We're going for a framework tender from a group of regional water utilities. Their workshops build tanks, sluice gates and pipe bridges, and they can't find enough welders. They want a six-axis arc welding robot arm on its own pedestal, with the wire feeder riding on the arm and a torch at the end. I expect 300 a year. The tender scores price and repair time, so aim for a build cost of €30,000 without cabinet and welding source. Their own fitters must be able to change any motor within one eight-hour shift.

It has to carry 15 kg on the flange, torch included, with the load's centre up to 150 mm ahead of the flange and 100 mm to the side. The wrist centre must get 2.5 m out from the upright axis. At 2 m out it must cover 0.5 to 2.5 m above the floor. We need 270 degrees of swing, at least 90 deg/s on the three main axes and 200 deg/s on the wrist axes, and repeatability of 0.3 mm. The wrist has to get between stiffeners 220 mm apart. ISO 10218-1 applies, so think about what happens when an axis runs away or the power drops.

It stands on the utilities' existing 900 mm square plinths, on M20 anchors. The whole thing, pedestal and welding gear included, must stay under 1,000 kg for their cranes. The tool face is ISO 9409-1-50-4-M6. Our cabinet gives the motors 200 V, and we've allowed 3 kW average for the drives. The feeder weighs 7.6 kg and measures 266 x 172 x 266 mm. Expect spatter, grinding dust and 5 to 45 °C.

The designer's answer:

**What hangs on the shoulder**

The worst pose is the arm stretched out level with the full load. I budget 15 kg of payload, 12 kg of wrist, 28 kg of forearm tube and shafts, 14 kg of feeder with its carrier, and 27 kg of elbow housing with motors. That is 96 kg at the elbow, plus a lower arm of about 40 kg. For the reach I take links of 900 and 1600 mm, with the shoulder 300 mm ahead of the upright axis.

The main choice is where the elbow's drive sits. A motor and reducer of this class weigh 50 kg. At the elbow they add 50 x 9.81 x 0.9 = 440 N m to the shoulder. In a plain chain the shoulder also holds the forearm's own moment, at least 750 N m in this pose. The total is about 2200 N m, which at 100 deg/s is 3.8 kW on one axis.

So I put the elbow's drive at the shoulder, facing the other one, and move the forearm through a 300 mm crank and a 900 mm rod parallel to the arm. When only J2 moves, the forearm keeps its attitude. J2 then holds (96 x 0.9 + 40 x 0.45) x 9.81 = 1020 N m, or 1.8 kW at the same speed. J3 holds the forearm: (15 x 1.9 + 12 x 1.6 + 28 x 0.9 + 14 x 0.81) x 9.81 = 830 N m. Both get the same 3 kW motor and 171:1 cycloidal reducer, used at 1560 N m. The motor gives 12 x 171 = 2050 N m before losses. There is no balancer to buy or service, and one spare fits both axes.

The price is the linkage angle. I stop the elbow at 65 degrees either way, where the rod's lever has shrunk to 300 x cos 65° = 127 mm and the rod carries 830 / 0.127 = 6.5 kN. J3 must therefore stay within 65 degrees of J2.

**Iron below, aluminium above**

At 300 a year, sand castings suit the price. Patterns cost far less than dies, and cores give closed, stiff shapes without long welding. Base and turret are iron. Lower arm and elbow housing are A356. At the same walls in iron they would gain about 66 and 33 kg, and J2 would hold 1600 N m, above its rating. The arm's shank is about 137 x 150 mm at its slimmest, with 10 mm walls. J2's 3900 N m peak over a section modulus of about 216,000 mm³ gives 18 MPa. The slotted hub, through which the crank passes, is harder to work by hand and gets strain gauges on the first arm.

The castings ask for draft, machining stock and pads to clamp on. Bores that must line up are cut from few set-ups.

The forearm is a welded S355 tube, 100 x 4 mm, because a cored casting that long and thin is a poor bet. Its root holds about 610 N m over 27,800 mm³, or 22 MPa at rest. Its two end pieces are finished after welding and stress relief.

The pedestal is a 380 mm square tube with an 8 mm wall, 1000 mm high over its plates. It puts the shoulder 1700 mm above the floor, near the middle of the working height. Filling it with concrete would damp it, but adds about 290 kg and breaks the crane limit.

**Turning without winding up the cables**

J1 has a hollow 35:1 reducer, driven by an offset 4 kW motor through 34 and 136 teeth. At full reach the inertia is about 500 kg m², and the motor's 10 kg rotor adds about 0.012 x 140² = 235, so the rated 2400 N m gives 3.3 rad/s² and reaches 90 deg/s in half a second. The reducer's own bearing carries the turret. All twelve motor cables rise through a fixed pipe of 62 mm bore. They are free over 740 mm between clamps, so 150 degrees either way twists them by about 200 degrees a metre. The wrist's six go on through the lower arm. The welding bundle stays outside, behind the rod, where it can be replaced alone.

**A wrist that fits between stiffeners**

Motors at the wrist would be simplest, but they would fill the 220 mm gap and sit in the spatter. I put three 0.6 kW motors in the elbow housing and run three shafts, one inside the other, through the tube. Strain wave units do the reduction at the wrist: two of 80:1 and one of 50:1.

With the load 0.30 m ahead of J5 and 0.10 m aside, J4 and J5 hold 15 x 9.81 x 0.316 = 47 N m, and about 50 with the wrist's own weight, against 63. J6 holds 15 against 25. The motors could give more; the reducers set the limits.

The 10 mm inner shaft turns at 3750 rpm when J6 runs at 300 deg/s. Unsupported over 1.35 m it would whirl near 660 rpm. Two intermediate bearings make the spans 450 mm and raise that to about 5900. The shafts' wheels have 54, 48 and 42 teeth, so each passes the pinions ahead of it when the tube slides in. Bevel gears are catalogue parts, which saves a special machine. The wrist's spur gears are hobbed from tempered 42CrMo4.

The feeder rides on the tube, 790 mm behind the wrist centre. That costs J3 about 110 N m and keeps the torch hose short.

**When power or control fails**

Every motor has a spring-applied brake, released on its own circuit. When the power drops, J2's holds 18 x 171 = 3080 N m against 1020, and the others have more in hand. Buffers stand past the ranges: J1 meets a steel block with polyurethane pads 3 degrees beyond each end, and arm, crank and elbow have their own. J4 to J6 have no hard stops, only the controller's limits. Dowels take the shear at the J1 stop, but a runaway at full reach and the motor's 3000 rpm, or 129 deg/s, brings ½ x 735 x 2.24² = 1840 J, rotor included. Over 10 mm of pad that is 184 kN on average, and the motor's peak of 6000 N m adds 6000 / 0.246 = 24 kN, too much for 12 mm pins, so the stop needs longer-stroke buffers and stronger fixings, worked out together, at the cost of some spare swing.

**Putting it together, and taking it apart**

The base goes on the pedestal, then J1's reducer and the turret. The crank is fitted inside the lower arm, and the arm is hoisted between the turret's cheeks. Both shoulder reducers are pushed in from outside, followed by flanges and motors. The tube is built on the bench with its shafts and slid into the elbow housing. Forearm, rod, J1's motor, wrist and welding gear follow, then grease. Gauge pins set J1 to J3.

**Check against the brief**

Not yet in the model below: the new J1 stop. It holds up the release.

- Payload: met on rated torque at every axis; structure to be load-tested.
- Reach: met, √(900² + 1610² + 2·900·1610·cos 18.6°) + 300 = 2780 mm with the elbow at its limit.
- Height at 2 m out: met at 0.5 and 2.5 m. The wrist centre is then √(1.7² + 1.2²) = 2.08 m and √(1.7² + 0.8²) = 1.88 m from the shoulder, within its 2.48, with J2 at 78 and 6 degrees and J3 at 66 and 10, all inside their ranges.
- Swing: to be checked with the new J1 stop, which must leave 270 of the 300 degrees drawn.
- Speed: met, 3000 x 6 / 171 = 105 deg/s on the slowest main axis against 90, and 5000 x 6 / 120 = 250 on the slowest wrist axis against 200.
- Gap: met, 193.5 mm across the wrist with J5's axis square to the stiffeners.
- Repeatability: to be tested. At 2.5 m, 0.3 mm is only 0.4 arc minutes, which is why all six reducers are low-play types.
- Mass: met on an estimate of 803 kg; to be weighed.
- Plinth, tool face, feeder and 200 V: met as drawn. The foot is 800 mm square, with 24 mm holes for the anchors. Whether the concrete holds these 100 mm from its edge isn't shown: the utilities must tell us its strength and depth, and the pull must be worked out.
- Average 3 kW: to be tested on a real cycle. The motors add up to 11.8 kW if all ran at rating.
- Motor change in a shift: to be tested. The three large motors unbolt from outside. J2's and J3's take their brakes along, and the arm would fall with up to 1020 N m, the forearm with 830. So they come off one at a time, with the other's brake on, and only once the crane holds the forearm in a sling choked round its tube, just ahead of the feeder. There, 1 m ahead of the elbow, the sling bears up to 1020 / 0.9 = 1130 N for J2 and 830 / 1 = 830 N for J3. If the forearm points up, the sling goes close behind the welded saddle near the wrist instead, or it could slip up the tube; 1.2 m ahead of the elbow, it bears no more there. So it holds in any pose, and a dead motor needn't be moved first. A wrist motor needs the tube off, because I kept the housing closed round the motors for stiffness; this is the weakest point for the tender.
- ISO 10218-1: missed, because the J1 stop can't hold a runaway at full reach. The stops of arm, crank and elbow must be worked out for a runaway too, before release. The rest is to be tested.
- Spatter, dust and temperature: to be tested.
- Cost: not costed; quotes must be added up against the €30,000 before we tender. Sand castings, equal shoulder drives, stock bevel gears and no balancer serve it.

Two more points stay open. The torch hose allows less wrist travel than the bare wrist has, and a slip past it would tear a live welding cable. So the controller's limits for J4 to J6 are set on the first arm, before it welds: the travel measured with the hose on, less the distance the wrist takes to stop from full speed. At these limits the controller cuts the drives, and programs stay inside them. In a runaway that helps only if the cut-off works apart from the motion control; whether our cabinet can do that is still to be asked, and if not, J4 to J6 need hard stops. The tube's root weld sees an estimated 30 MPa of stress range at starts and stops, and needs a fatigue test.

design.py (build123d, millimetres) builds the pieces and their assembly, and ends with product, the parts list, where each made piece names the folder of its shop programs. Its other words: bodies: what moves as one, the first standing still; joins: how the copies of a body hold; joints: a tree, each at 0 in the pose drawn; loops: pins that close a linkage; couples: gears, screws, belts and cables; cables: drawn only; order: each copy with the way it comes from, and how far; show: about six seconds of the product at work; stands: false if it is held, hung or bolted down; mounted: what a wall, door or bench holds; yearly: how many are made in a year; spec: the ratings, loads, sizes and flows of such a product; drives: what moves each axis; tools: tool points with their payload; tolerances: datums, sizes and fits that matter, by piece. Part 1 of 7:

FILE: design.py
import math
from bisect import bisect
from functools import cache
from itertools import accumulate

from build123d import *


def polar(radius, angle):
    return radius * math.cos(math.radians(angle)), radius * math.sin(math.radians(angle))


def ring(circle, count, start=0):
    """Places on a bolt circle."""
    return [polar(circle / 2, start + 360 * k / count) for k in range(count)]


def corners(x, y, centre=(0, 0)):
    """Four places, x and y to each side of a centre."""
    return [(centre[0] + i * x, centre[1] + j * y) for i, j in ((1, 1), (-1, 1), (-1, -1), (1, -1))]


def swung(x, z, angle, centre=(0, 0)):
    """Where a point of a link lies when the link has turned about its level axis; forward and down count as plus."""
    along, up = polar(1, angle)
    return centre[0] + x * along - z * up, centre[1] + x * up + z * along


def face(origin, normal, x=(1, 0, 0)):
    """A face that looks along normal; holes go into it and screws stand on it."""
    return Plane(origin, x, normal)


X, Y, Z = Vector(1, 0, 0), Vector(0, 1, 0), Vector(0, 0, 1)
PITCH = {3: 0.5, 4: 0.7, 5: 0.8, 6: 1, 8: 1.25, 10: 1.5, 12: 1.75, 16: 2, 20: 2.5}
TAP_DRILL = {3: 2.5, 4: 3.3, 5: 4.2, 6: 5, 8: 6.8, 10: 8.5, 12: 10.2, 16: 14, 20: 17.5}
CLEAR = {3: 3.4, 4: 4.5, 5: 5.5, 6: 6.6, 8: 9, 10: 11, 12: 13.5, 16: 17.5, 20: 22}
CAP_HEAD = {3: (5.5, 2.5), 4: (7, 3), 5: (8.5, 4), 6: (10, 5), 8: (13, 6), 10: (16, 8), 12: (18, 10), 16: (24, 14), 20: (30, 17)}  # head, key
SUNK_HEAD, BAR_R = 2.24, 4  # ISO 10642 head over its thread; corner of bright flat bar
DRILL_POINT = math.tan(math.radians(31))  # of a 118 degree drill, over its radius
STOCK = 3  # on the machined faces of castings
TIGHT, TIGHT_LARGE, TIGHT_BALL = 0.03, 0.06, 0.014  # interference of pressed rings: to 100 across, over, and small ball bearings (N7)
PILOT_PLAY = 0.15  # off the large spigots
O_CORD, O_WIDTH, O_DEPTH = 3, 4, 2.3  # O-rings and their grooves
THIN_CORD, THIN_WIDTH, THIN_DEPTH = 1.5, 2, 1.1  # under the wrist motors
SHIM_T, PORT = 1, 6  # DIN 988 shims, changed in steps of 0.1 at assembly; thread of the grease ports
DOWEL, SMALL_DOWEL, DOWEL_TIGHT = (12, 40), (4, 10), 0.012  # ISO 8734, m6 in reamed holes
DOWEL_POSITION, SCREW_POSITION = 0.02, 0.1  # where two round dowels work as a pair; where small screws stand round a pilot
DOWEL_DEPTH, SMALL_DEPTH, SLIDE = 20, 5, 0.02  # a dowel lies half in each piece; play of a ground shaft in its hubs and bearings
DIAMOND = [(9.5, 0), (0, 5), (-9.5, 0), (0, -5)]  # where a pilot or a round dowel locates already, a pin's free half keeps two lands of 4, and bears only across the line to it
MASTER_PIN = 8  # H7: a gauge pin through two links sets an axis to a known angle

# ---- Axes and links
PEDESTAL_H = 1000
SHOULDER_X, SHOULDER_H = -300, 700
ARM_L, CRANK_L, ELBOW_RISE, FOREARM_L, FLANGE_L = 900, 300, 180, 1600, 150
WRIST_BEND = 30

# ---- Pedestal
PEDESTAL_Y = 50
COLUMN, COLUMN_WALL, COLUMN_R = 380, 8, 20
TOP_PLATE, TOP_T, TOP_STOCK, PLATE_HOLE = 530, 23, 2, 250  # the top is faced after welding
FOOT_PLATE, FOOT_T, ANCHOR_HOLE = 800, 20, 24
ANCHORS = corners(350, 350) + ring(700, 4)  # for M20 floor anchors

# ---- Base; its connector side is +y
BASE_H, BASE_TOP, BASE_ROOF, BASE_DRAFT = 190, 182, 16, 2
BASE_HALF = [(203, -215, 25), (203, -128, 38), (262, -128, 15), (262, 205, 15), (195, 205, 38), (195, 298, 38), (250, 298, 15), (250, 417, 20)]
BASE_ROOM_HALF = [(191, -203, 14), (191, -116, 48), (250, -116, 10), (250, 193, 12), (183, 193, 50), (183, 310, 42), (238, 310, 12), (238, 405, 12)]
BASE_FOOT, BASE_FOOT_T, BASE_SPOT = (530, 526), 30, 40
BASE_BOLTS = corners(232, 212, (0, 40))
BASE_DOWELS = [(232, -141), (-232, 221)]
BASE_DOWEL_LINE = math.degrees(math.atan2(BASE_DOWELS[1][1] - BASE_DOWELS[0][1], BASE_DOWELS[1][0] - BASE_DOWELS[0][0]))
KNOCK_OUT = 6  # a drift drives the pins out from below
BASE_FLOOR_Y, BASE_FLOOR_T = 285, 10  # a floor closes the room where the base overhangs the pedestal
LOCATING_FACE, LOCATING_PAD = face((0, -216, 131), -Y), (40, 40)
BASE_SEAT, BASE_BOSS, BASE_BOSS_Z, PIPE_SEAT_Z = 400, 300, 148, 170
BASE_EYES, EYE_PAD = [(-215, 350), (215, 350)], 46
SIDE_PAD, SIDE_COVER, SIDE_WINDOW = face((-265, 33, 92), -X, -Y), (202, 168), (150, 104)
SIDE_SCREWS = corners(88, 72)
REAR_PAD, REAR_PLATE, REAR_WINDOW = face((0, 420, 92), Y, -X), (340, 168), (280, 104)
REAR_SCREWS = corners(157, 72) + [(0, 72), (0, -72)]
PLATE_T, REAR_T = 3, 6
EARTH_AT, EARTH_PAD = (200, -20), 20
SOCKETS, SOCKET_PITCH, SOCKET_W = [(72, -27), (95, 27)], (130, 83), 32  # heavy-duty housings: size 24B for power, 10B for signals
BOARD_AT, BOARD, BOARD_T, BOARD_LIFT = (-65, 0), (120, 80), 1.6, 10
BOARD_HOLES = corners(55, 35)
ENCODER_PLUGS, BRAKE_PLUGS = ([(16 * k - 40, y) for k in range(6)] for y in (31, -33))
SIGNAL_INLET, BRAKE_INLET, BATTERY_PLUG = (-14, 13), (0, -6), (32, 13)
BATTERY_AT, BATTERY, BATTERY_SCREWS = (0, 15), (140, 70, 38), [(-45, 0), (45, 0)]
USER_SOCKET_AT = (-10, -36)
# J1's stopper: a steel block with a polyurethane pad on each side. Its sizes are radial, across and high; the dowel takes the blow's shear, and the screws its moment
BLOCK_ANGLE, BLOCK_R, BLOCK, BLOCK_GRIP, BLOCK_SINK, BLOCK_SCREWS = 109, 262, (100, 60, 80), 64, 26, [(-30, 0), (30, 0)]
J1_PAD, J1_PAD_R, J1_PAD_Z = (60, 40, 20), 246, 58
BLOCK_BOSS, BLOCK_BOSS_Z, BLOCK_RIB_Y = (108, 68), 150, 238
J1_MASTER, MASTER_BOSS = (221, 0), 30  # the gauge pin goes through the turret's lip into the base

# ---- J1: hollow cycloidal reducer, whose case is the black neck
NECK_D, NECK_H, J1_RATIO = 410, 108, 35
J1_CARRIER, J1_PILOT, J1_CASE_PILOT, J1_BORE = 320, 130, 340, 84
J1_CARRIER_BOLTS, J1_CARRIER_GRIP, J1_CARRIER_SEALS = ring(230, 12, 15), 74, (184, 260)  # an O-ring to each side of the bolts
J1_CASE_R, J1_CASE_ANGLES = 193, (75, 90, 105, 150, 165, 180, 195, 210, 255, 270, 285, 300, 315, 330, 345)
J1_CASE_BOLTS = [polar(J1_CASE_R, a) for a in J1_CASE_ANGLES]
J1_MODULE, J1_GEAR_TEETH, J1_PINION_TEETH, J1_GEAR_Z, J1_GEAR_WEB = 2, 136, 34, 14, 10
J1_GEAR_BOLTS, J1_GEAR_BORE, J1_GEAR_W = ring(122, 6), 100, 22
J1_PINION_W, J1_PINION_L, J1_PINION_HUB, J1_PINION_SET_Z = 24, 46, 52, 36
J1_MOTOR_ANGLE, J1_SOCKET = 30, 90
J1_MOTOR_AT = polar(J1_MODULE * (J1_GEAR_TEETH + J1_PINION_TEETH) / 2, J1_MOTOR_ANGLE)
PIPE_D, PIPE_BORE, PIPE_ENDS, PIPE_BOLTS, PIPE_FLANGE_T = 70, 62, (-12, 205), ring(96, 4, 45), 6
PIPE_COLLAR, PIPE_COLLAR_Z, PIPE_RING, PIPE_RING_Z = J1_BORE - 0.2, 28, 79, 21  # seals in the carrier's bore

# ---- Turret; z from its underside
TURRET_Z = BASE_H + NECK_H
J2_Z = SHOULDER_H - TURRET_Z
LIP_D, LIP_T, RIM_H, RIM_BORE, FLOOR_Z, GEAR_ROOM, GEAR_ROOM_H = 464, 10, 68, 336, 56, 320, 40
FOOT_AHEAD = 10  # the foot is drawn out to the front, where it closes the pockets of the case screws
POCKET_W, POCKET_Z = 26, 22
MOTOR_PAD_Z, MOTOR_PAD_T, SEAL_BOSS_Z, SEAL_BOSS, TURRET_SEAL = 92, 40, 62, 112, 350
PINION_ROOM, PINION_FLOOR_Z = 78, 10
CHEEK_IN, CHEEK_WEB, CHEEK_OUT, CHEEK_FRONT, CHEEK_RING, HUB_D = 125, 156, 171, 203, 211, 304
CHEEK = [(-90, 303, 20), (-160, 392), (-434, 338), (-362, 138, 40), (-215, 52, 20)]
GUARD_SEAT_X = 4
CHEEK_BACKS = [(72, 52), (76, 100, 20), (-46, 303, 15)], [(30, 52), (34, 100, 20), (GUARD_SEAT_X, 165, 20), (GUARD_SEAT_X, 303, 8)]  # the far cheek ends short of the J1 motor, and carries the cable guard
CHEEK_POCKET = [(-150, 285, 12), (-236, 244, 60), (-334, 244, 60), (-385, 262, 12), (-347, 150, 25), (-218, 76, 15)]
POCKET_BACKS = [(62, 76, 8), (-58, 285, 12)], [(16, 76, 8), (GUARD_SEAT_X - 26, 160, 20), (GUARD_SEAT_X - 26, 285, 12)]
CHEEK_BOLSTER = [(-430, 338), (-359, 140, 40), (-222, 60, 12), (-196, 75, 10), (-232, 170, 70), (-215, 250, 70), (-170, 330)]
CHEEK_PANEL, PANEL_DEPTH = [(-420, 172), (-420, 20), (-170, 20), (-170, 60), (-222, 84, 30), (-266, 172, 10)], 8
CHEEK_STRIP, CHEEK_STRIP_HOLES = (-305, 188), [(-42, 0), (0, 0), (42, 0)]
CHEEK_SLOT_AT, CHEEK_SLOT, CHEEK_SLOT_DEPTH = (-326, 229), (84, 28), 26  # in the near cheek; J1's breather lies in it
BREATHER_AT, VENT_PORT, VENT_THREAD = (-300, 229), polar(115, 240), 8  # a tube joins the breather to the gear room
CHEEK_CLIP, CHEEK_WAY, CHEEK_WAY_D = (-128, 128), (-172, 112), 36
TURRET_PORTS = [polar(120, 315), polar(120, 160)]  # grease in and out
LEDGE_Z, TURRET_TOOLING = 202, [(-405, -68), (-405, 68)]  # the fixture's screws pass here
LEDGE_X, LEDGE_Y = -436, CHEEK_IN + 3
FRONT_WALL = [(LEDGE_X, LEDGE_Z), (LEDGE_X, 187, 4), (-426, 187), (-210, 52), (-168, 52), (-168, 58), (-192, 58), (-385, 178, 10), (-385, LEDGE_Z)]
FRONT_RIB, RIB_T = [(-434, 190), (-434, 182), (-222, 48, 20), (-220, 8), (-200, 8), (-200, 54), (-412, 190)], 10
SIDE_RIB = [(-434, 190), (-434, 180), (-246, 52), (-200, 52), (-412, 190)]  # flush with the ledge's near end
WALL_WINDOW, WALL_WINDOW_AT = (112, 44), (-320, 68)
CRANK_STOP_RIB = [(-321, 193), (-298, 156), (-298, 118), (-380, 170)]
RIB_PAD, RIB_PAD_SIZE, RIB_PAD_HOLES = face((-226, 0, 18), -X, Y), (44, 24), [(-12, 0), (12, 0)]
LIFT_PAD = (90, 42)  # under the eye bolts; the turret stands on these while its underside is milled
MARK_PAD, MARK_HOLES = (30, 62), [(0, -16), (0, 16)]  # mastering faces
MASTER_R, CHEEK_MASTER, ARM_MASTER = 185, -35, -10  # gauge pins through the cheeks hold J2 at -25 degrees and J3 at -35
# The dog's ends are slanted, so that they meet the stopper's pads squarely when the two stand DOG_STOP apart; x is radial
DOG_ANGLE, DOG_STOP, DOG_R, DOG_T, DOG_H, DOG_GRIP = 199, 27, 225, 36, 64, 32
DOG = [(x, way * ((DOG_R + x) * math.sin(math.radians(DOG_STOP)) - BLOCK[1] / 2 - J1_PAD[2]) / math.cos(math.radians(DOG_STOP)), 3) for way in (-1, 1) for x in (-DOG_T / 2, DOG_T / 2)[::-way]]
DOG_WINDOW, DOG_WINDOW_Z, DOG_WINDOW_DEPTH, DOG_BOSS, DOG_BOSS_H = (92, 26), -43, 24, (40, 76), 29
DOG_SCREWS, DOG_SINK = [(0, -24), (0, 24)], 20  # a dowel between them takes the blow's shear
PAD, PAD_SCREWS, PAD_FLOOR, PAD_SLEEVE = (88, 40, 24), [(-22, 0), (22, 0)], 5, 9
BUFFER_D, BUFFER_H, BUFFER_STUD = 40, 30, (8, 10)
J2_STOP, J2_REAR_STOP, J3_STOP = 97, -74, -68  # the angles at which arm and crank meet their stops on the turret
REAR_STOP_R, REAR_STOP_Y, CRANK_STOP_R, BUFFER_BOSS = 184, -95, 200, 50
REAR_STOP_BOSS = [(-330, 242), (-350, 242, 10), (-360, 156), (-330, 138)]

# ---- Main motors: flange 174, spigot 114.3, four M12 on 200
MOTOR_SQUARE, MOTOR_SPIGOT, MOTOR_FLANGE_T, MOTOR_BOLTS = 174, 114.3, 18, ring(200, 4, 45)
MOTOR_SHAFT, MOTOR_SHAFT_L, MOTOR_KEY, MOTOR_KEY_TOP, MOTOR_KEYWAY = 32, 78, 10, 19, 19.3
J1_MOTOR_L, SHOULDER_MOTOR_L, MOTOR_SEAL, MOTOR_PAD = 270, 215, 124, 180

# ---- J2 and J3: cycloidal reducers of size 160; z outward from the case's seat
RV_RATIO, RV_SEAT_Y, RV_PILOT, RV_FLANGE, RV_FLANGE_T, RV_MOUTH = 171, 173, 240, 280, 40, 226
RV_RING = ring(260, 12, 15)
RV_OUT, RV_OUT_Z, RV_BACK_Z, RV_SPIGOT, RV_BOLTS = 206, -50, 4, 120, ring(160, 6)
RV_SEALS = (128, 184)  # an O-ring to each side of the output's bolts
RV_DOWELS, HUB_SCREWS, HUB_GRIP = ring(160, 2, 90), ring(160, 2, 30), 25  # the two screws keep the crank on its hub until the reducer is in
HUB_Y = RV_SEAT_Y + RV_OUT_Z
MOTOR_PLATE_D = 298  # 6 under the cheek's ring, to swing on the lathe
MOTOR_PLATE_BOLTS = ring(200, 4)  # the motors stand on a corner
MOTOR_PLATE_T, MOTOR_PLATE_SPIGOT, MOTOR_PLATE_SEAL, GREASE_PORTS = 15, 15, 232, ring(210, 2, 245)  # grease goes in at the lower port

# ---- Lower arm; rows are z, front x, rear x, half width
ARM_ROWS = [(70, -122, 34, 92), (130, -130, 14, 83), (200, -139, -2, 77), (300, -146, -9, 75), (430, -150, -12, 75), (600, -151, -11, 75), (690, -149, -7, 75)]
FORK_ROWS = [ARM_ROWS[-1], (760, -124, 26, 87), (840, -90, 40, 98), (900, -57, 48, 103)]  # the fork flares from a crease
ARM_WALL, ARM_FULLNESS = 10, 7
SLOT_Y, FORK_GAP, FORK_FLOOR, EAR_D, EAR_Y = (-3, 63), 58, 748, 126, 108
FORK_LUG_X, FORK_LUG_Y, FORK_FLARE = 46, 86, 8
FORK_LUG = [(-50, 680), (FORK_LUG_X, 752, 14), (FORK_LUG_X, 826, 8), (-50, 860)]
HUB_POCKET, HUB_POCKET_ANGLE, HUB_POCKET_Y, HUB_POCKET_DEPTH = (18, 54), 162, 100, 16
CRANK_SLOT = [(0, 0), (-200, 34), (-200, -200), (260, -200), (260, 205), (-18, 205, 15), (-12, 90)]
ROD_WAY_X, ROD_WAY_Y = 52, -65  # the rod dips into the back of the hub when the forearm is raised, and is free to 76 degrees
ROD_WAY_NOTCH = (40, 84)  # opens the cored hole in the slot's wall into the rod's way
# Raised, the elbow is stopped by two buffers on the fork's lugs, which meet the housing's belly; folded, by the housing's pad, which lands on a bridge in the fork
ELBOW_STOP, BRIDGE, ARM_DRAFT = 67, (26, 50), 1.5
ELBOW_BUFFER_D, ELBOW_BUFFER_H, ELBOW_BUFFER_Y, ELBOW_BUFFER_Z = 30, 30, 72, 808
HUB_BOSS, HUB_BOSS_Y, HUB_THREAD = 34, -72, 39  # the J2 output's bolts hold by 2.25 diameters
HUB_LUG, HUB_LUG_Y = [(135, 0), (206, 0, 4), (206, 24, 12), (128, 70)], -118  # meets the rear stop
ARM_MARK, ARM_MARK_PAD = face((-HUB_D / 2 - 3, -106, 0), -X, Y), (22, 62)  # mastering face
EAR_PORTS = [face((-EAR_D / 2, way * 74, ARM_L), -X, Y) for way in (-1, 1)]  # grease goes in between seal and bearing
# It leaves behind the bearing, through one of the holes in the cap's spigot and a relief valve
EAR_OUTLETS, CAP_VENTS, CAP_VENT_D, CAP_VENT_Z = [face((EAR_D / 2 - 0.7, way * (EAR_Y - 5), ARM_L), X, Y) for way in (-1, 1)], range(0, 360, 60), 3, -4.5
ARM_PAD = face((-146, 0, 154), -X, Y)
ARM_WINDOW_Z, ARM_WINDOW = 330, (56, 96)  # cable way in the far side
ARM_CLIP, ARM_CLIP_BOSS = face((-60, 81, 248), Y, (-4, 0, -3)), 24
HUB_CLIP_ANGLE, HUB_CLIP_PAD = 64, (30, 22)  # the wrist's cables wind onto the hub from here
HUB_CLIP = face((polar(HUB_D / 2 + 1, HUB_CLIP_ANGLE)[0], 84, polar(HUB_D / 2 + 1, HUB_CLIP_ANGLE)[1]), (polar(1, HUB_CLIP_ANGLE)[0], 0, polar(1, HUB_CLIP_ANGLE)[1]), -Y)
ARM_TOOLING = (35, 768)  # the fixture's screw passes through the lug behind the fork
RING_BEARING, RING_BEARING_Y, RING_SLIDE = (200, 250, 24), 92, 0.06  # the two reducers locate arm and crank, so its inner ring floats on the hub, ground to f6, in assembly paste
RETAINER_D, RETAINER_BORE, RETAINER_T, RETAINER_SCREWS = 284, 236, 5, ring(268, 8)  # clamps the outer ring when the warm hub lets go of it
ELBOW_BEARING, ELBOW_SEAL, ELBOW_SPACER_L = (50, 90, 21.75), (70, 90, 10), 22  # 30210
CAP_T, ELBOW_CAP_D, ELBOW_CAP_SCREWS = 5, 124, ring(107, 6, 30)

# ---- Crank and rod
CRANK_Y, CRANK_D, CRANK_CORE, CRANK_EYE, CRANK_EYE_Y = (4, 56), 210, 104, 84, (2, 58)
CRANK_TOOLING = corners(42, 14, (185, 0))  # the fixture's screws pass here
CRANK_LEVER = [(20, -88), (CRANK_L, -36), (CRANK_L, 36), (20, 88)]
ROD_Y, ROD_SECTION, ROD_EYE, ROD_EYE_W, ROD_RIB, ROD_RIB_BORE, ROD_CORE = -36, (40, 46), 80, 72, 20, 54, 46
ROD_BEARING, ROD_SEAL, ROD_RING_L = (35, 62, 18), (45, 62, 7), 10  # 32007
# Grease goes in behind one seal, through both bearings, and out by a relief valve behind the other
ROD_PORTS, ROD_OUTLETS = ([face((way * (ROD_EYE / 2 - 0.5), way * 26, z), X * way, Y) for z in (0, ARM_L)] for way in (1, -1))
ROD_CAP_D, ROD_CAP_SCREWS = 96, ring(74, 3, 90)

# ---- Elbow housing: a round nose flares into flat flanks, which narrow toward the tail and are stepped back above the fork
HOUSING_FRONT, HOUSING_D, HOUSING_WALL, HOUSING_BORE = -270, 214, 7, 186
NOSE_END, NOSE_FLARE, FLARE_L, ROOM_FROM = -95, 17, 245, -194
HOUSING_TOP, HOUSING_HALF, HOUSING_ROUND, FLANK_ANGLE, FLANK_EDGE, HOUSING_DRAFT = 285.5, 104.5, 95, 2.5, 9, 1.5
HOUSING_FLANK = [(-280, 112), (110, 112, 20), (130, 78, 20), (158, 62, 40), (295, -79, 56), (378, -11, 56), (314, 84, 60), (306, 150, 60), (306, 310), (-280, 310)]
STEP_Y, BELLY_Z, BELLY_EDGE, BELLY_R = 90, 26, 9, FORK_LUG_X + ELBOW_BUFFER_H - 3.5  # the belly's slope lies on the buffers at the stop; both have draft
BELLY_SLOPE = [((BELLY_R - z * math.sin(math.radians(ELBOW_STOP))) / math.cos(math.radians(ELBOW_STOP)), z, 20) for z in (71, BELLY_Z)]
HOUSING_BELLY = [(-280, 71), *BELLY_SLOPE, (196, BELLY_Z), (196, 160), (-280, 160)]
TAIL_WEB = [(236, 52), (262, 10), (312, 10), (292, 68)]  # ties the far ear's boss to the belly
TAIL_GAP = [(170, 18), (255, 50, 60), (300, 57, 20), (312, 180), (420, 180), (420, -100), (170, -100)]  # between the tail's ears
LUG_Y, LUG_BOSS, ELBOW_LUG = 56, 84, [(-178, 108), (-44, -40), (46, -38), (118, 50), (60, 110)]
LUG_PAD = face((-92, 0, 7), (-0.74, 0, -0.67), Y)
LUG_BACK = face((87.9, 0, 13.2), (0.774, 0, -0.633), -Y)  # the lug's rear face; x points to the near side
LUG_CLIP, LUG_WALL = (-8, 0), 14
LUG_ROOM = [(-152, 104), (-55, -10, 6), (-34, 48, 14), (34, 48, 14), (53, -10, 6), (104, 56), (100, 104)]
TAIL_IN, TAIL_OUT, TAIL_BOSS_D, TAIL_BOSS_Y, PIN_WELL = 74, 94, 104, 12, 52
# One straight bore takes the upper pin's head and a steel bush; the pin's screw clamps the bush, and no aluminium
TAIL_BORE, WELL_FLOOR, BUSH_TIGHT = ROD_SEAL[0], CRANK_EYE_Y[1] - 10, 0.04
TAIL_SET, TAIL_SET_L = face((CRANK_L + polar(TAIL_BOSS_D / 2, -45)[0], 38, polar(TAIL_BOSS_D / 2, -45)[1]), (1, 0, -1), Y), 25  # locks the bush
HATCH = face((270, 0, 222), (0.77, 0, 0.64), Y)
HATCH_COVER, HATCH_WINDOW, HATCH_SCREWS = (136, 96), (96, 58), corners(54, 36)
BELLY_X, BELLY_WINDOW = 160, (110, 96)
TOP_PAD, TOP_PAD_SIZE, BRACKET_SCREWS = face((170, 0, 292), Z), (76, 44), [(-20, 0), (20, 0)]
SIDE_PLUGS = [-240, 5]  # the gear room's grease outlet, and a port into the motor room; every outlet's plug is out while its room is greased
LUG_TOOLING = [(-66, 32), (66, 22)]  # the fixture's screws pass here
ROOT_SCREWS, ROOT_GRIP = ring(200, 12, 15), 8

# ---- Wrist drive in the housing's mouth; z from the housing's front face toward the elbow
# Each wheel is smaller than the one before it, so that it passes the other pinions. The three lie so close that all teeth stand over the motors' shafts
# The wrist's spur gears are finish-hobbed from tempered steel of 30 HRC and get no heat afterwards, so their flanks stay as true as they were cut; these bear 480 MPa at the motors' peak, and 650 for ever
DRIVE_MODULE, WHEEL_TEETH, PINION_TEETH, WHEEL_W, TOOTH_LEAD = 1.25, {4: 54, 5: 48, 6: 42}, 36, 8, 0.8
WHEEL_Z, J4_HUB, J4_HUB_Z, WHEEL_SET_Z, MOTOR_ANGLES = {4: 18, 5: 28, 6: 38}, 60, 5.5, 12, {4: 0, 5: 120, 6: 240}
PINION_Z = {axis: (z - 1, z + WHEEL_W + 1) for axis, z in WHEEL_Z.items()}
WRIST_MOTOR_R = {axis: DRIVE_MODULE * (teeth + PINION_TEETH) / 2 for axis, teeth in WHEEL_TEETH.items()}
DRIVE_PLATE_Z, DRIVE_PLATE_T, PLATE_WAY, DRIVE_PLATE_SCREWS = 47.5, 10, 84, [polar(78, a + b) for a in (60, 180, 300) for b in (-11, 11)]
PLATE_SEAT = DRIVE_PLATE_Z + DRIVE_PLATE_T
SMALL_SQUARE, SMALL_SPIGOT, SMALL_FLANGE_T, SMALL_BOLTS, SMALL_L = 60, 50, 8, ring(70, 4, 45), 140
# The motors' shaft ends are DIN 748, 16 x 40, with a key to DIN 6885 and a centre thread M5; a screw in it draws the pinion against the shaft's shoulder
SMALL_SHAFT, SMALL_SHAFT_L, SMALL_SHOULDER, SMALL_KEY, SMALL_KEY_L, SMALL_KEY_TOP, SMALL_KEYWAY, SMALL_THREAD = 16, 40, 3.5, 5, 28, 10, 10.3, 12.5
PINION_HUB, PINION_ENDS, PINION_WASHER = 26, (PINION_Z[4][0], PLATE_SEAT - SMALL_SHOULDER), (5.5, 20, 2)
# O-rings seal the plate's rim and each motor's flange, bonded washers its screws, and sealant the motors' threads
PLATE_RING, PLATE_RING_Z, SMALL_RING, SEAL_WASHER = 181, 5, 53, (6.7, 11, 1)
PORT_RELIEF = [(0, 18), (90, 18), (95, 26), (95, 34), (90, 46), (0, 46)]  # cast into the bore, so that the plate's O-ring passes clear of the grease ports
SET_ANGLES, WHEEL_TIGHT = (0, 90), 0.02  # a sliding hub has one screw on its key and one in a spot; the J5 and J6 wheels are pressed on over their keys

# ---- Tube and shafts; z from the wrist centre toward the elbow
MOUTH = FOREARM_L + HOUSING_FRONT
TUBE_D, TUBE_WALL, TUBE_FROM, TUBE_TO, ROOT_T = 100, 4, 256, MOUTH - 45, 14
BAND_D, BAND_FROM, SPARE_SADDLE = 110, 230, 338
SADDLES, SADDLE_W, SADDLE_T, SADDLE_TOP, SADDLE_SCREWS = (710, 990, 1230), 56, 20, 64, [(0, -17), (0, 17)]
ROOT_PILOT_L, ROOT_ACCESS, WELD_STOCK = 22, 10, 0.8  # the pilot enters before any teeth do; both ends are finished after welding, from the tube's outside
# Both ends of the tube are bevelled, and welded through the whole wall onto a backing spigot. The root's spigot is then bored away, which leaves no notch:
# starts and stops give 30 MPa of range there, under the endurance limit of such a weld. The grooves are drawn before they are filled
TUBE_BEVEL, TUBE_BORE, BACKING_BORE, BACKING_L = 3, TUBE_D - 2 * TUBE_WALL, 82, 8
CARRIER_D, CARRIER_TIGHT, ROOT_FLOOR, ROOT_BEARING_Z, ROOT_SEAL_Z = 96, 0.04, 5, -11, -2.5  # a pressed carrier closes the root once the steady ring is in
OUTER_SHAFT, MIDDLE_SHAFT, INNER_SHAFT = (45 - SLIDE, 36, 149, MOUTH + 26), (25 - SLIDE, 17, 28, MOUTH + 37), (10 - SLIDE, 0, 12, MOUTH + 54)  # across, bore, from, to
MIDDLE_TUBE, SHAFT_LEAD = 26, 0.5  # the middle shaft keeps the tube's size between its two shoulders
OUTER_SEATS, MIDDLE_SEATS = (None, (37.03, 16)), ((19 - TIGHT_BALL, 5), (18, 5))  # front and back, across and deep: only these short seats are reamed, and the bores stay as drawn
SADDLE_FACE, COUPLING_R, COUPLING_END, DOG_HOLE, DOG_SEAT = face((SADDLE_TOP, 0, SADDLE_T / 2), X, Z), 31, 173, 5.1, 1
# Sealed ball bearings carry the outer shaft in a ring at the tube's middle, and each shaft in the next: they would whirl above 5500 rpm, and run at 3750 at most
STEADY_Z, STEADY_L, STEADY_D, STEADY_SCREWS = 740, 26, TUBE_BORE - 0.4, (0, -90)  # the ring is finished on the lathe, slid in after welding, and drawn to the wall by two screws
# Between its ends each inner shaft is steadied by thin bearings in rubber cushions, which are pushed into the drawn bore, take up its tolerance and damp the shaft
STEADY_BEARING, MIDDLE_STEADY, CUSHION_LIP, CUSHION_GRIP, CUSHION_TIGHT = (10, 15, 4), (25, 32, 4), 1, 0.5, 0.25
INNER_STEADIES, MIDDLE_STEADY_Z = (480, 930), 860
# Lip seals keep the grease of both gear rooms out of the tube; all lips look toward the gears, and run on ground, hard-chromed or hardened tracks
ROOT_SEAL, MIDDLE_SEAL, COLLAR_SEAL, INNER_SEAL = (45, 62, 7), (25, 37, 7), (25, 35, 7), (10, 18, 4)
TRACK_RELIEF = 0.01  # off a seal's track before it gets 10 microns of hard chrome: it ends within g6, and the bearings slide over it
COUPLING_SET_Z, MITRE_SET_Z, MITRE_HUB, MITRE_PIN_Z = 166, 38, 39, 22.5
OUTER_SETS = COUPLING_SET_Z, MOUTH + WHEEL_SET_Z
SHAFT_KEY, SHAFT_KEY_L, SHAFT_KEYWAY, SHAFT_KEY_TOP, SHAFT_KEYS = 4, 12, 2.5, 24.3, (COUPLING_SET_Z, MOUTH + 14)  # DIN 6885
MIDDLE_KEYS, INNER_KEY, HUB_KEYWAY = (MITRE_SET_Z, MOUTH + WHEEL_Z[5] + WHEEL_W / 2), MOUTH + WHEEL_Z[6] + WHEEL_W / 2, 1.4  # keys as in the wrist's spur gears
COUPLING_KEYWAY, COUPLING_KEYWAY_R, COUPLING_KEYWAY_AT, COUPLING_KEYWAY_L = (8, SHAFT_KEY), 1.5, (21.6, 0), 14  # its round corners lie above the key
PIN_D, CROSS_PIN_L = 3, 18
THRUST_WASHER, END_SHIM = (10.2, 20, 1), (10.1, 13, 1)  # under the idler; behind the inner shaft's mitre gear, whose thrust a sealed bearing in the middle shaft's mouth takes

# ---- Wrist: hollow strain wave units with their own output bearings
WAVE = {25: dict(od=115, flange=9, ring=ring(102, 12, 15), screw=4, body=90, depth=27.5, out=21, bore=29, shaft=35, face=76, bolts=ring(57, 12), nose=42, nose_bolts=ring(35.5, 6), end=33.5),
        20: dict(od=95, flange=8, ring=ring(84, 12, 15), screw=3, body=74, depth=25.5, out=19, bore=21, shaft=26, face=62, bolts=ring(46, 8, 22.5), nose=34, nose_bolts=ring(27.5, 6), end=31.5)}
BIG, LITTLE = WAVE[25], WAVE[20]
J4_SEAT, J5_SEAT, J6_SEAT, J4_RATIO, J6_RATIO = 105, 64.5, 120.5, 80, 50
J4_OUT, J5_OUT, J6_OUT = J4_SEAT - BIG["out"], J5_SEAT + BIG["out"], J6_SEAT + LITTLE["out"]
J4_IN, J5_IN, J6_IN = J4_SEAT + BIG["end"], J5_SEAT - BIG["end"], J6_SEAT - LITTLE["end"]
OUT_PILOT, COUPLING_WEB, WHEEL_WEB = 0.7, 6, 4.5
CROSS_RELIEF = 27
COLLAR_Z, COLLAR_D, COLLAR_PILOT, COLLAR_SEAT_Z, COLLAR_BEARINGS, COLLAR_SEAL_Z = 76, BIG["od"], 72, 78.5, (44, 73), 59
SKIRT_BORE, SKIRT_END = 110, J4_SEAT - BIG["flange"] - 0.6  # the collar's skirt covers the reducer's screws
NECK_FROM, NECK_TO, WAIST_D, WAIST_BORE = 137, 167, 82, 66
CUFF_D, CUFF_Z, CUFF_SLOPE = 104, 46, 32  # the knuckle's cuff; two slanted flats let the wrist housing swing to its ends
# Four screws at 9 kN, on hardened washers and whole spot faces, hold J4's 240 N m of brake by friction; a diamond pin keeps its mastering
KNUCKLE_SCREWS, KNUCKLE_SEAT, KNUCKLE_BOSS, KNUCKLE_SPOT, KNUCKLE_WASHER = corners(44, 18), 66, 15, 12, (6.4, 11, 1.6)
KNUCKLE_PIN, KNUCKLE_PIN_AT = (6, 10), [(0, 42.5)]
HOLDER_ANGLES, HOLDER_Z = (40, 90, 220), 80.5  # threads round the collar for a hose holder, closed by screws
BARREL_D, BARREL_END, KNUCKLE_BORE, KNUCKLE_END, KNUCKLE_SHOULDER, CROSS_BORE = 76, -57, 60, 66, 39, 19
KNUCKLE_MARK, KNUCKLE_MARK_PAD = face((BARREL_D / 2 + 2, 0, 0), X, Z), (36, 22)  # mastering face: a level on it sets J4, and one on the flange J5
KNUCKLE_PORTS = [face((-BARREL_D / 2, 10, 0), -X, Y), face((0, 10, -BARREL_D / 2), -Z, Y)]  # grease in and out
BEVEL_MODULE, J5_MITRE_TEETH, J6_MITRE_TEETH, J6_PINION_TEETH, J6_WHEEL_TEETH = 1.5, 36, 20, 24, 36
MITRE_BACK, CROSS_PIN_Y, CROSS_BEARINGS, CROSS_END = 27, 34, (42, 55.5), 79.5
CIRCLIP_GROOVE, CIRCLIP_SLOT, CIRCLIP_T = 23, 1.1, 1  # DIN 472, 22 x 1
SPUR_MODULE, SPUR_TEETH, SPUR_Y, SPUR_W, SPUR_KEY, SPUR_KEY_L, SPUR_KEY_Y = 1.5, 22, 69, 11, 3, 8, 74
SPUR_KEYWAY, SPUR_KEY_TOP = 1.8, 6.4  # DIN 6885
CROSS_Z = 2 * SPUR_MODULE * SPUR_TEETH
CASE_IN, CASE_FLOOR, CASE_OUT, CASE_POCKET, WRIST_COVER_T, WRIST_COVER_EDGE = 59, 68, 89, 53, 8, 3
GEAR_CASE = [(x, z, 4) for x, z in ((-36, -31), (36, -31), (36, 97), (-36, 97))]
CASE_SCREWS, CASE_CLEAR = corners(27.5, 54, (0, CROSS_Z / 2)), 4.8  # ISO 273 coarse, as the idler's pin locates the cover
CASE_INLET, CASE_OUTLET = face((GEAR_CASE[1][0] + 0.4, -78.5, CROSS_Z / 2), X, Y), (-20, 30)  # grease for the spur gears; the outlet is in the cover
BEVEL_PORTS, PORT_BOSS = [face((way * 29, -30, CROSS_Z), X * way, Y) for way in (-1, 1)], 14  # plugged flush to clear the knuckle: a nipple is screwed in to grease
IDLER_PIN_L = 36
RIM_D, RIM_TOP, SIDE_SEAT_Y, SIDE_FOOT_AT, SIDE_PAD_SIZE = 118, 132, 52, 96, (46, 30)
SIDE_ARM_UNDER, SIDE_ARM_TOP, SIDE_ARM_RELIEF, SIDE_ARM_SCREWS = J5_OUT - 7, J5_OUT + 11, BIG["body"] + 3, corners(14, 7, (0, SIDE_FOOT_AT))
SIDE_ARM_HALF, SIDE_WINDOW_AT, SIDE_ARM_WINDOW = [(52, 20), (31, 58, 30), (31, 84, 30), (24, 112, 8)], (0, 69), (36, 21)
FORK_BEARING, CROSS_BEARING, INNER_BEARING, NEEDLE = (35, 47, 7), (10, 22, 6), (10, 19, 5), (10, 14, 10)
OUTER_BEARING, MIDDLE_BEARING = (45, 58, 7), (25, 37, 7)
TOOL_D, TOOL_RECESS, TOOL_BOLTS, TOOL_PIN, TOOL_DOWEL, TOOL_SEAT_Z = 63, 31.5, ring(50, 4, 45), (25, 0), (6, 16), 145  # ISO 9409-1-50-4-M6

# ---- Welding package
SENSOR_END, SENSOR_BOLTS, SENSOR_GRIP, SENSOR_NECK, SENSOR_PLATE_T = 254, ring(52, 4, 90)[:3], 12, (36, 229), 8  # the neck: across, from
SPRING_POTS, SPRING_POT_D, SPRING_POT_END, POT_CAP_D, POT_CAP_T = ring(100, 3, 45), 46, 175, 38, 2
TORCH_PLATE, TORCH_PLATE_T, TORCH_ARM_W, TORCH_ARM_SCREWS = [(-72, -14, 8), (0, -36, 30), (33, -33, 22), (33, 33, 22), (0, 36, 30), (-72, 14, 8)], 10, 24, [(1, 0), (20, 0)]
TORCH_ARM_FOOT, TORCH_ARM_EDGES, TORCH_ARM_SINK = (-7, 28), (-36, -56), 6.2  # on the plate; beside the torch
TORCH_AT, TORCH_LEAN, NECK_BEND = (18, 396), 40, 22
CLAMP_BORE, CLAMP_T, CLAMP_W, CLAMP_SCREWS, CLAMP_TAIL_SCREWS = 40, 22, 72, [(-30, 0), (30, 0)], [(-46, -6.5), (-46, 6.5)]
CLAMP_SPLIT, CLAMP_EARS = face((-0.5, 0, 0), X, Y), face((12, 0, 0), X, Y)
SENSOR_DOWELS, TORCH_ARM_DOWELS, CLAMP_DOWELS = [(0, -13), (0, 13)], [(10.5, 7.5), (10.5, -7.5)], [(-51.5, 0), (-40.5, 0)]
TORCH_KEY, TORCH_KEY_L = face((-CLAMP_BORE / 2, 0, 0), X, Y), 4  # a pin in the clamp's bore clocks the torch's neck
RAIL, RAIL_FROM, RAIL_H, RAIL_R = (660, 80, 5), 620, 30, 6  # a channel over the saddles
FEEDER_S, FEEDER, FEEDER_SCREWS = 790, (266, 172, 266), corners(62, 60)
TRAY_L, TRAY_W, TRAY_H, TRAY_T, TRAY_SKIRT, TRAY_NOTCH = 266, 166, 53, 3, 66, 8
TRAY_FOOT, TRAY_SCREWS = (32, 70), corners(153, 18)
# A thin black stay runs close under the bundle, from the housing's top to the hose bracket
HOSE_STAY_W, HOSE_STAY_T, HOSE_STAY_FLAT, HOSE_STAY_TIP, HOSE_STAY_BEND, HOSE_STAY_R = 24, 8, (-34, 90), 265, 16, 18
BRACKET_W, BRACKET_T, BRACKET_SPAN, BRACKET_TAIL, BRACKET_BEND, BRACKET_LOCK = 60, 3, (-85, 25), 50, 35, (-45, 0)
BRACKET_CHEEK = [(-85, 2 * BRACKET_T), (-22, 2 * BRACKET_T), (-22, 38, 5), (-55, 38, 10), (-85, 16, 5)]
BUNDLE_D, CLIP_AT, CLIP_H = 40, 250, 34

# ---- Harness: the two clamps grip all twelve cables, the clips the wrist's six, and the lead clips a shoulder motor's two
HARNESS_D, HARNESS_CLAMP_D, LEAD_D, HARNESS_TAB = 20, 35, 17, 2.2
STAY, STAY_T, STAY_R, STAY_SCREWS = (44, 40, 120), 6, 8, [(-32, -11), (-32, 11)]  # the lower clamp's bracket: foot, width, height
STAY_CLIP, STAY_SEAT = face((0, 13, STAY[2] - 12), X, Y), face((27, 6, 0), -Z, -Y)  # it stands inside the connector plate
# The cable guard carries the upper clamp, beyond the planes of rod and crank. Its wall parts the crank from the lane in which the wrist's cables hang.
# Its x runs back, its y down from J2's axis, and its z toward the far cheek
GUARD_T, GUARD_R, GUARD_FLANGE, GUARD_CORNER, GUARD_SPAN, GUARD_SCREWS = 5, 6, 91, 10, (-50, 210), [(-68, 120), (-68, 190)]
GUARD_BEND = GUARD_R + GUARD_T
GUARD_WALL = [(-GUARD_BEND, GUARD_SPAN[0]), (-66, GUARD_SPAN[0], 20), (-143, -5, 10), (-143, 35, 40), (-180, 110, 40), (-180, 300, 20), (-30, 300, 20), (-30, GUARD_SPAN[1], 6), (-GUARD_BEND, GUARD_SPAN[1])]
GUARD_SEAT, GUARD_BACK = face((GUARD_SEAT_X + GUARD_T, 80, J2_Z), Y), face((0, 0, 0), X, -Z)
GUARD_CLAMP, GUARD_CLIPS = face((0, 185, 36), X, Z), [face((0, -30, 50), X, -Z), face((-56, -30, GUARD_T), Z, -X)]
LEAD_CLIPS = [face((88, -36, FLOOR_Z), Z), face((-60, CHEEK_OUT, 270), Y, Z)]  # on the turret's floor, under the rod, and outside the far cheek


def clip_eye(d):
    """Where the cables lie in a clip, seen from its screw."""
    return -(d / 2 + 10 + 2.5 * (d > 30)), 0, d / 2 + 3


def tip_radius(module, teeth):
    return module * (teeth + 2) / 2


# ---- Half sections of the turned pieces: radius, z, and a chamfer if the corner has one
PIPE_GROOVE = [(r, PIPE_RING_Z + way * O_WIDTH / 2) for way in (-1, 1) for r in (J1_BORE / 2 - O_DEPTH, PIPE_COLLAR / 2)[::way]]
CABLE_PIPE = [(PIPE_BORE / 2, PIPE_ENDS[0], 1), (PIPE_D / 2, PIPE_ENDS[0], 1), (PIPE_D / 2, 0), (58, 0, 0.5), (58, PIPE_FLANGE_T, 0.5), (PIPE_COLLAR / 2, PIPE_FLANGE_T), *PIPE_GROOVE,
              (PIPE_COLLAR / 2, PIPE_COLLAR_Z, 1.5), (PIPE_D / 2, PIPE_COLLAR_Z), (PIPE_D / 2, PIPE_ENDS[1], 1.5), (PIPE_BORE / 2, PIPE_ENDS[1], 1)]
J1_GEAR_R, J1_PINION_R = tip_radius(J1_MODULE, J1_GEAR_TEETH), tip_radius(J1_MODULE, J1_PINION_TEETH)
CENTRE_GEAR = [(J1_GEAR_BORE / 2, 0, 0.5), (J1_GEAR_R, 0), (J1_GEAR_R, J1_GEAR_W), (122, J1_GEAR_W, 1), (122, J1_GEAR_WEB), (J1_GEAR_BORE / 2, J1_GEAR_WEB, 0.5)]
J1_PINION = [(MOTOR_SHAFT / 2, 0, 0.5), (J1_PINION_R, 0), (J1_PINION_R, J1_PINION_W), (J1_PINION_HUB / 2, J1_PINION_W), (J1_PINION_HUB / 2, J1_PINION_L, 1), (MOTOR_SHAFT / 2, J1_PINION_L, 0.5)]
MOTOR_FLANGE = [(MOTOR_SPIGOT / 2, -MOTOR_PLATE_SPIGOT, 0.5), (RV_MOUTH / 2 - 0.03, -MOTOR_PLATE_SPIGOT, 0.5), (RV_MOUTH / 2 - 0.03, 0), (MOTOR_PLATE_D / 2, 0, 0.5), (MOTOR_PLATE_D / 2, MOTOR_PLATE_T, 1.5),
                (MOTOR_SPIGOT / 2, MOTOR_PLATE_T, 1)]
RING_SEAT_R = (RING_BEARING[0] - RING_SLIDE) / 2
CRANK_HUB = [(50, CRANK_Y[1] - 5, 1), ((RV_SPIGOT - PILOT_PLAY) / 2, CRANK_Y[1] - 5, 1), ((RV_SPIGOT - PILOT_PLAY) / 2, CRANK_Y[1]), (99, CRANK_Y[1], 1), (99, RING_BEARING_Y - 5), (RING_SEAT_R, RING_BEARING_Y - 3),
             (RING_SEAT_R, HUB_Y, 0.5), (RV_SPIGOT / 2, HUB_Y, 1), (RV_SPIGOT / 2, HUB_Y - 7), (50, HUB_Y - 7, 1)]
ELBOW_BEARING_Y = LUG_Y + ELBOW_SPACER_L + ELBOW_BEARING[2]
ELBOW_PIN = [(0, -98), (25.02, -98, 1), (25.02, 98, 1), (0, 98)]  # 0.04 tight in the lug and the bearings
ELBOW_SPACER = [(25.05, 0, 0.5), (ELBOW_SEAL[0] / 2, 0, 0.5), (ELBOW_SEAL[0] / 2, 17, 1), (31, 17), (31, ELBOW_SPACER_L, 0.5), (25.05, ELBOW_SPACER_L, 0.5)]
ELBOW_CAP = [(38, ELBOW_BEARING_Y + SHIM_T - EAR_Y), (44.97, ELBOW_BEARING_Y + SHIM_T - EAR_Y, 0.8), (44.97, 0), (ELBOW_CAP_D / 2, 0), (ELBOW_CAP_D / 2, CAP_T, 1), (0, CAP_T), (0, -2), (38, -2)]

ROD_CAP = [(0, 0), (ROD_CAP_D / 2, 0), (ROD_CAP_D / 2, CAP_T, 1), (0, CAP_T)]
ROD_PIN_Y, ROD_PIN_L = ROD_Y - ROD_RIB / 2 - ROD_BEARING[2], 121
ROD_PIN_R, ROD_BUSH_R = ROD_BEARING[0] / 2 - 0.005, ROD_BEARING[0] / 2 + 0.05  # ground h5; the end screw clamps cones, sleeve and ring into one stack with it
ROD_HEAD_R = (TAIL_BORE - SLIDE) / 2
ROD_PIN = [(0, -28), (ROD_HEAD_R, -28, 1), (ROD_HEAD_R, 0, 1), (ROD_PIN_R, 0), (ROD_PIN_R, ROD_PIN_L, 1), (0, ROD_PIN_L)]
ROD_RING = [(ROD_BUSH_R, 0, 0.3), (ROD_SEAL[0] / 2, 0, 1), (ROD_SEAL[0] / 2, ROD_RING_L, 1), (ROD_BUSH_R, ROD_RING_L, 0.3)]
PIN_PLATE_T, PIN_SCREW_HEAD, PIN_SCREW_L = 13, 33.6, 40  # the screw lies flush, so that nothing on the crank can hook a cable; it is tightened to 120 N m, about 45 kN
PIN_PLATE = [(CLEAR[16] / 2, 0, 0.3), (24, 0, 0.5), (24, PIN_PLATE_T, 2), (PIN_SCREW_HEAD / 2, PIN_PLATE_T), (CLEAR[16] / 2, PIN_PLATE_T - (PIN_SCREW_HEAD - CLEAR[16]) / 2)]
BUSH_R, BUSH_BORE_R = (TAIL_BORE + BUSH_TIGHT) / 2, ROD_BEARING[0] / 2 + 0.02  # pressing closes the bore by 0.02
TAIL_BUSH = [(BUSH_BORE_R, CRANK_EYE_Y[0], 0.5), (BUSH_R, CRANK_EYE_Y[0], 1), (BUSH_R, WELL_FLOOR), (PIN_WELL / 2 - 0.5, WELL_FLOOR, 0.5), (PIN_WELL / 2 - 0.5, CRANK_EYE_Y[1], 0.5), (BUSH_BORE_R, CRANK_EYE_Y[1], 0.5)]
ROD_SLEEVE = [(ROD_BUSH_R, 0, 0.3), (22, 0, 0.3), (22, ROD_RIB - SHIM_T, 0.3), (ROD_BUSH_R, ROD_RIB - SHIM_T, 0.3)]
TUBE_SPIGOT = TUBE_BORE / 2 - 0.1
FOREARM_TUBE = [(TUBE_BORE / 2, TUBE_FROM), (TUBE_D / 2, TUBE_FROM, TUBE_BEVEL), (TUBE_D / 2, TUBE_TO, TUBE_BEVEL), (TUBE_BORE / 2, TUBE_TO)]
ROOT_PILOT, OUTER_SEAT = HOUSING_BORE - 0.06, OUTER_BEARING[1] + 0.03


def root_section(stock=0):
    """stock stays on face, pilot and seat, and the backing spigot stays, until the tube is welded."""
    pilot, seat, neck = ROOT_PILOT / 2 + stock, CARRIER_D / 2 - stock, TUBE_TO - MOUTH
    throat = [(BACKING_BORE / 2, neck - BACKING_L, 2), (TUBE_SPIGOT, neck - BACKING_L, 1), (TUBE_SPIGOT, neck)] if stock else [(TUBE_BORE / 2, neck)]
    return [*throat, (53, neck, 1), (54, -30), (58, -21), (64, -16), (72, -ROOT_T), (HOUSING_D / 2, -ROOT_T, 2), (HOUSING_D / 2, stock),
            (pilot, stock), (pilot, ROOT_PILOT_L, 1.5 + stock), (86, ROOT_PILOT_L), (86, ROOT_FLOOR), (seat, ROOT_FLOOR, 0.5 + stock), (seat, -ROOT_T), (throat[0][0], -ROOT_T)]


STEADY_RING = [(OUTER_SEAT / 2, 0, 3), (STEADY_D / 2, 0, 1.5), (STEADY_D / 2, STEADY_L, 1), (OUTER_SEAT / 2, STEADY_L)]
ROOT_CARRIER = [(26, -ROOT_T), ((CARRIER_D + CARRIER_TIGHT) / 2, -ROOT_T, 1), ((CARRIER_D + CARRIER_TIGHT) / 2, ROOT_FLOOR, 0.5), (ROOT_SEAL[1] / 2, ROOT_FLOOR, 0.7), (ROOT_SEAL[1] / 2, ROOT_SEAL_Z),
                (OUTER_SEAT / 2, ROOT_SEAL_Z, 0.5), (OUTER_SEAT / 2, ROOT_BEARING_Z - 1), (26, ROOT_BEARING_Z - 1)]
TIP_WAIST = [(TUBE_D / 2, NECK_FROM), (WAIST_D / 2, NECK_FROM), (WAIST_D / 2, NECK_TO), (TUBE_D / 2, NECK_TO + (TUBE_D - WAIST_D) / 2)]
TIP_NECK = [(BAND_D / 2, NECK_FROM), (TUBE_D / 2, NECK_FROM), (TUBE_D / 2, BAND_FROM - 5), (BAND_D / 2, BAND_FROM)]


def tip_section(stock=0):
    seat, floor = BIG["body"] / 2 - stock, J4_SEAT + BIG["depth"] + 0.5
    return [(seat, J4_SEAT - stock, 0.5 + 2 * stock), (COLLAR_D / 2, J4_SEAT - stock, 0.5 + stock), (COLLAR_D / 2, NECK_FROM, 2), TIP_NECK[0], *TIP_WAIST[1:], *TIP_NECK[2:], (BAND_D / 2, TUBE_FROM, 1),
            (TUBE_SPIGOT, TUBE_FROM), (TUBE_SPIGOT, TUBE_FROM + 10, 1), (42, TUBE_FROM + 10, 1), (42, NECK_TO + 13), (WAIST_BORE / 2, NECK_TO + 4), (WAIST_BORE / 2, floor), (seat, floor)]


OUTER_R, MIDDLE_R = OUTER_BEARING[0] / 2, MIDDLE_BEARING[0] / 2
COUPLING = [(BIG["nose"] / 2, J4_IN - 4, 0.3), (COUPLING_R, J4_IN - 4, 0.5), (COUPLING_R, COUPLING_END, 0.5), (OUTER_R, COUPLING_END, 0.5), (OUTER_R, J4_IN + COUPLING_WEB), (14, J4_IN + COUPLING_WEB, 0.8),
            (14, J4_IN), (BIG["nose"] / 2, J4_IN)]
MIDDLE_SHOULDERS = COLLAR_BEARINGS[1] + MIDDLE_BEARING[2], MIDDLE_STEADY_Z


def shaft_section(d, inside, start, end, *shoulders, seats=(None, None)):
    front, back = ([(seat[0] / 2, z, SHAFT_LEAD), (seat[0] / 2, z + way * seat[1]), (inside / 2, z + way * (seat[1] + (seat[0] - inside) / 2 * DRILL_POINT))] if seat else [(inside / 2, z, SHAFT_LEAD)]
                   for seat, z, way in zip(seats, (start, end), (1, -1)))
    return [(d / 2, start, SHAFT_LEAD), *shoulders, (d / 2, end, SHAFT_LEAD), *(back + front[::-1] if inside else [(0, end), (0, start)])]


def cushion_section(bearing, inside):
    """For a bearing in a bore of the size inside; the outer ring snaps in between two lips."""
    seat, rim, length = (bearing[1] - CUSHION_TIGHT) / 2, (inside + CUSHION_TIGHT) / 2, bearing[2] + 2 * CUSHION_LIP
    lip = seat - CUSHION_GRIP
    return [(lip, 0), (rim, 0), (rim, length, 0.3), (lip, length, 0.3), (lip, length - CUSHION_LIP), (seat, length - CUSHION_LIP), (seat, CUSHION_LIP), (lip, CUSHION_LIP)]


def seal_track(d, start, seal):
    """Corners of a half section: the band under a lip seal, on a journal of the diameter d."""
    floor, end = (d - TRACK_RELIEF) / 2, start + seal[2]
    return [(d / 2, start), (floor, start), (floor, end), (d / 2, end)]


OUTER_STEPS = seal_track(OUTER_SHAFT[0], MOUTH + ROOT_SEAL_Z, ROOT_SEAL)
MIDDLE_STEPS = [*seal_track(MIDDLE_SHAFT[0], COLLAR_SEAL_Z - COLLAR_SEAL[2], COLLAR_SEAL),
                *[(d / 2, z) for z, way in zip(MIDDLE_SHOULDERS, (1, -1)) for d in (MIDDLE_SHAFT[0], MIDDLE_TUBE)[::way]],
                *seal_track(MIDDLE_SHAFT[0], OUTER_SHAFT[3] - MIDDLE_SEAL[2], MIDDLE_SEAL)]
WHEEL_R = {axis: tip_radius(DRIVE_MODULE, teeth) for axis, teeth in WHEEL_TEETH.items()}
PINION_R, SPUR_R = tip_radius(DRIVE_MODULE, PINION_TEETH), tip_radius(SPUR_MODULE, SPUR_TEETH)
MIDDLE_SEAT = (MIDDLE_BEARING[1] - TIGHT_BALL) / 2
WHEEL_BORE = {4: OUTER_BEARING[0], 5: MIDDLE_SHAFT[0] - WHEEL_TIGHT, 6: INNER_SHAFT[0] - WHEEL_TIGHT}
WHEEL_KEYWAY = {4: (SHAFT_KEY, SHAFT_KEY_TOP), 5: (SPUR_KEY, MIDDLE_R + HUB_KEYWAY), 6: (SPUR_KEY, SPUR_KEY_TOP)}  # wide, and from the axis


def wheel_section(axis):
    bore, tip, z = WHEEL_BORE[axis] / 2, WHEEL_R[axis], WHEEL_Z[axis]
    front = [(bore, J4_HUB_Z, 0.3), (J4_HUB / 2, J4_HUB_Z, 0.5), (J4_HUB / 2, z)] if axis == 4 else [(bore, z, 0.3)]
    return [*front, (tip, z), (tip, z + WHEEL_W, TOOTH_LEAD), (bore, z + WHEEL_W, 0.3)]
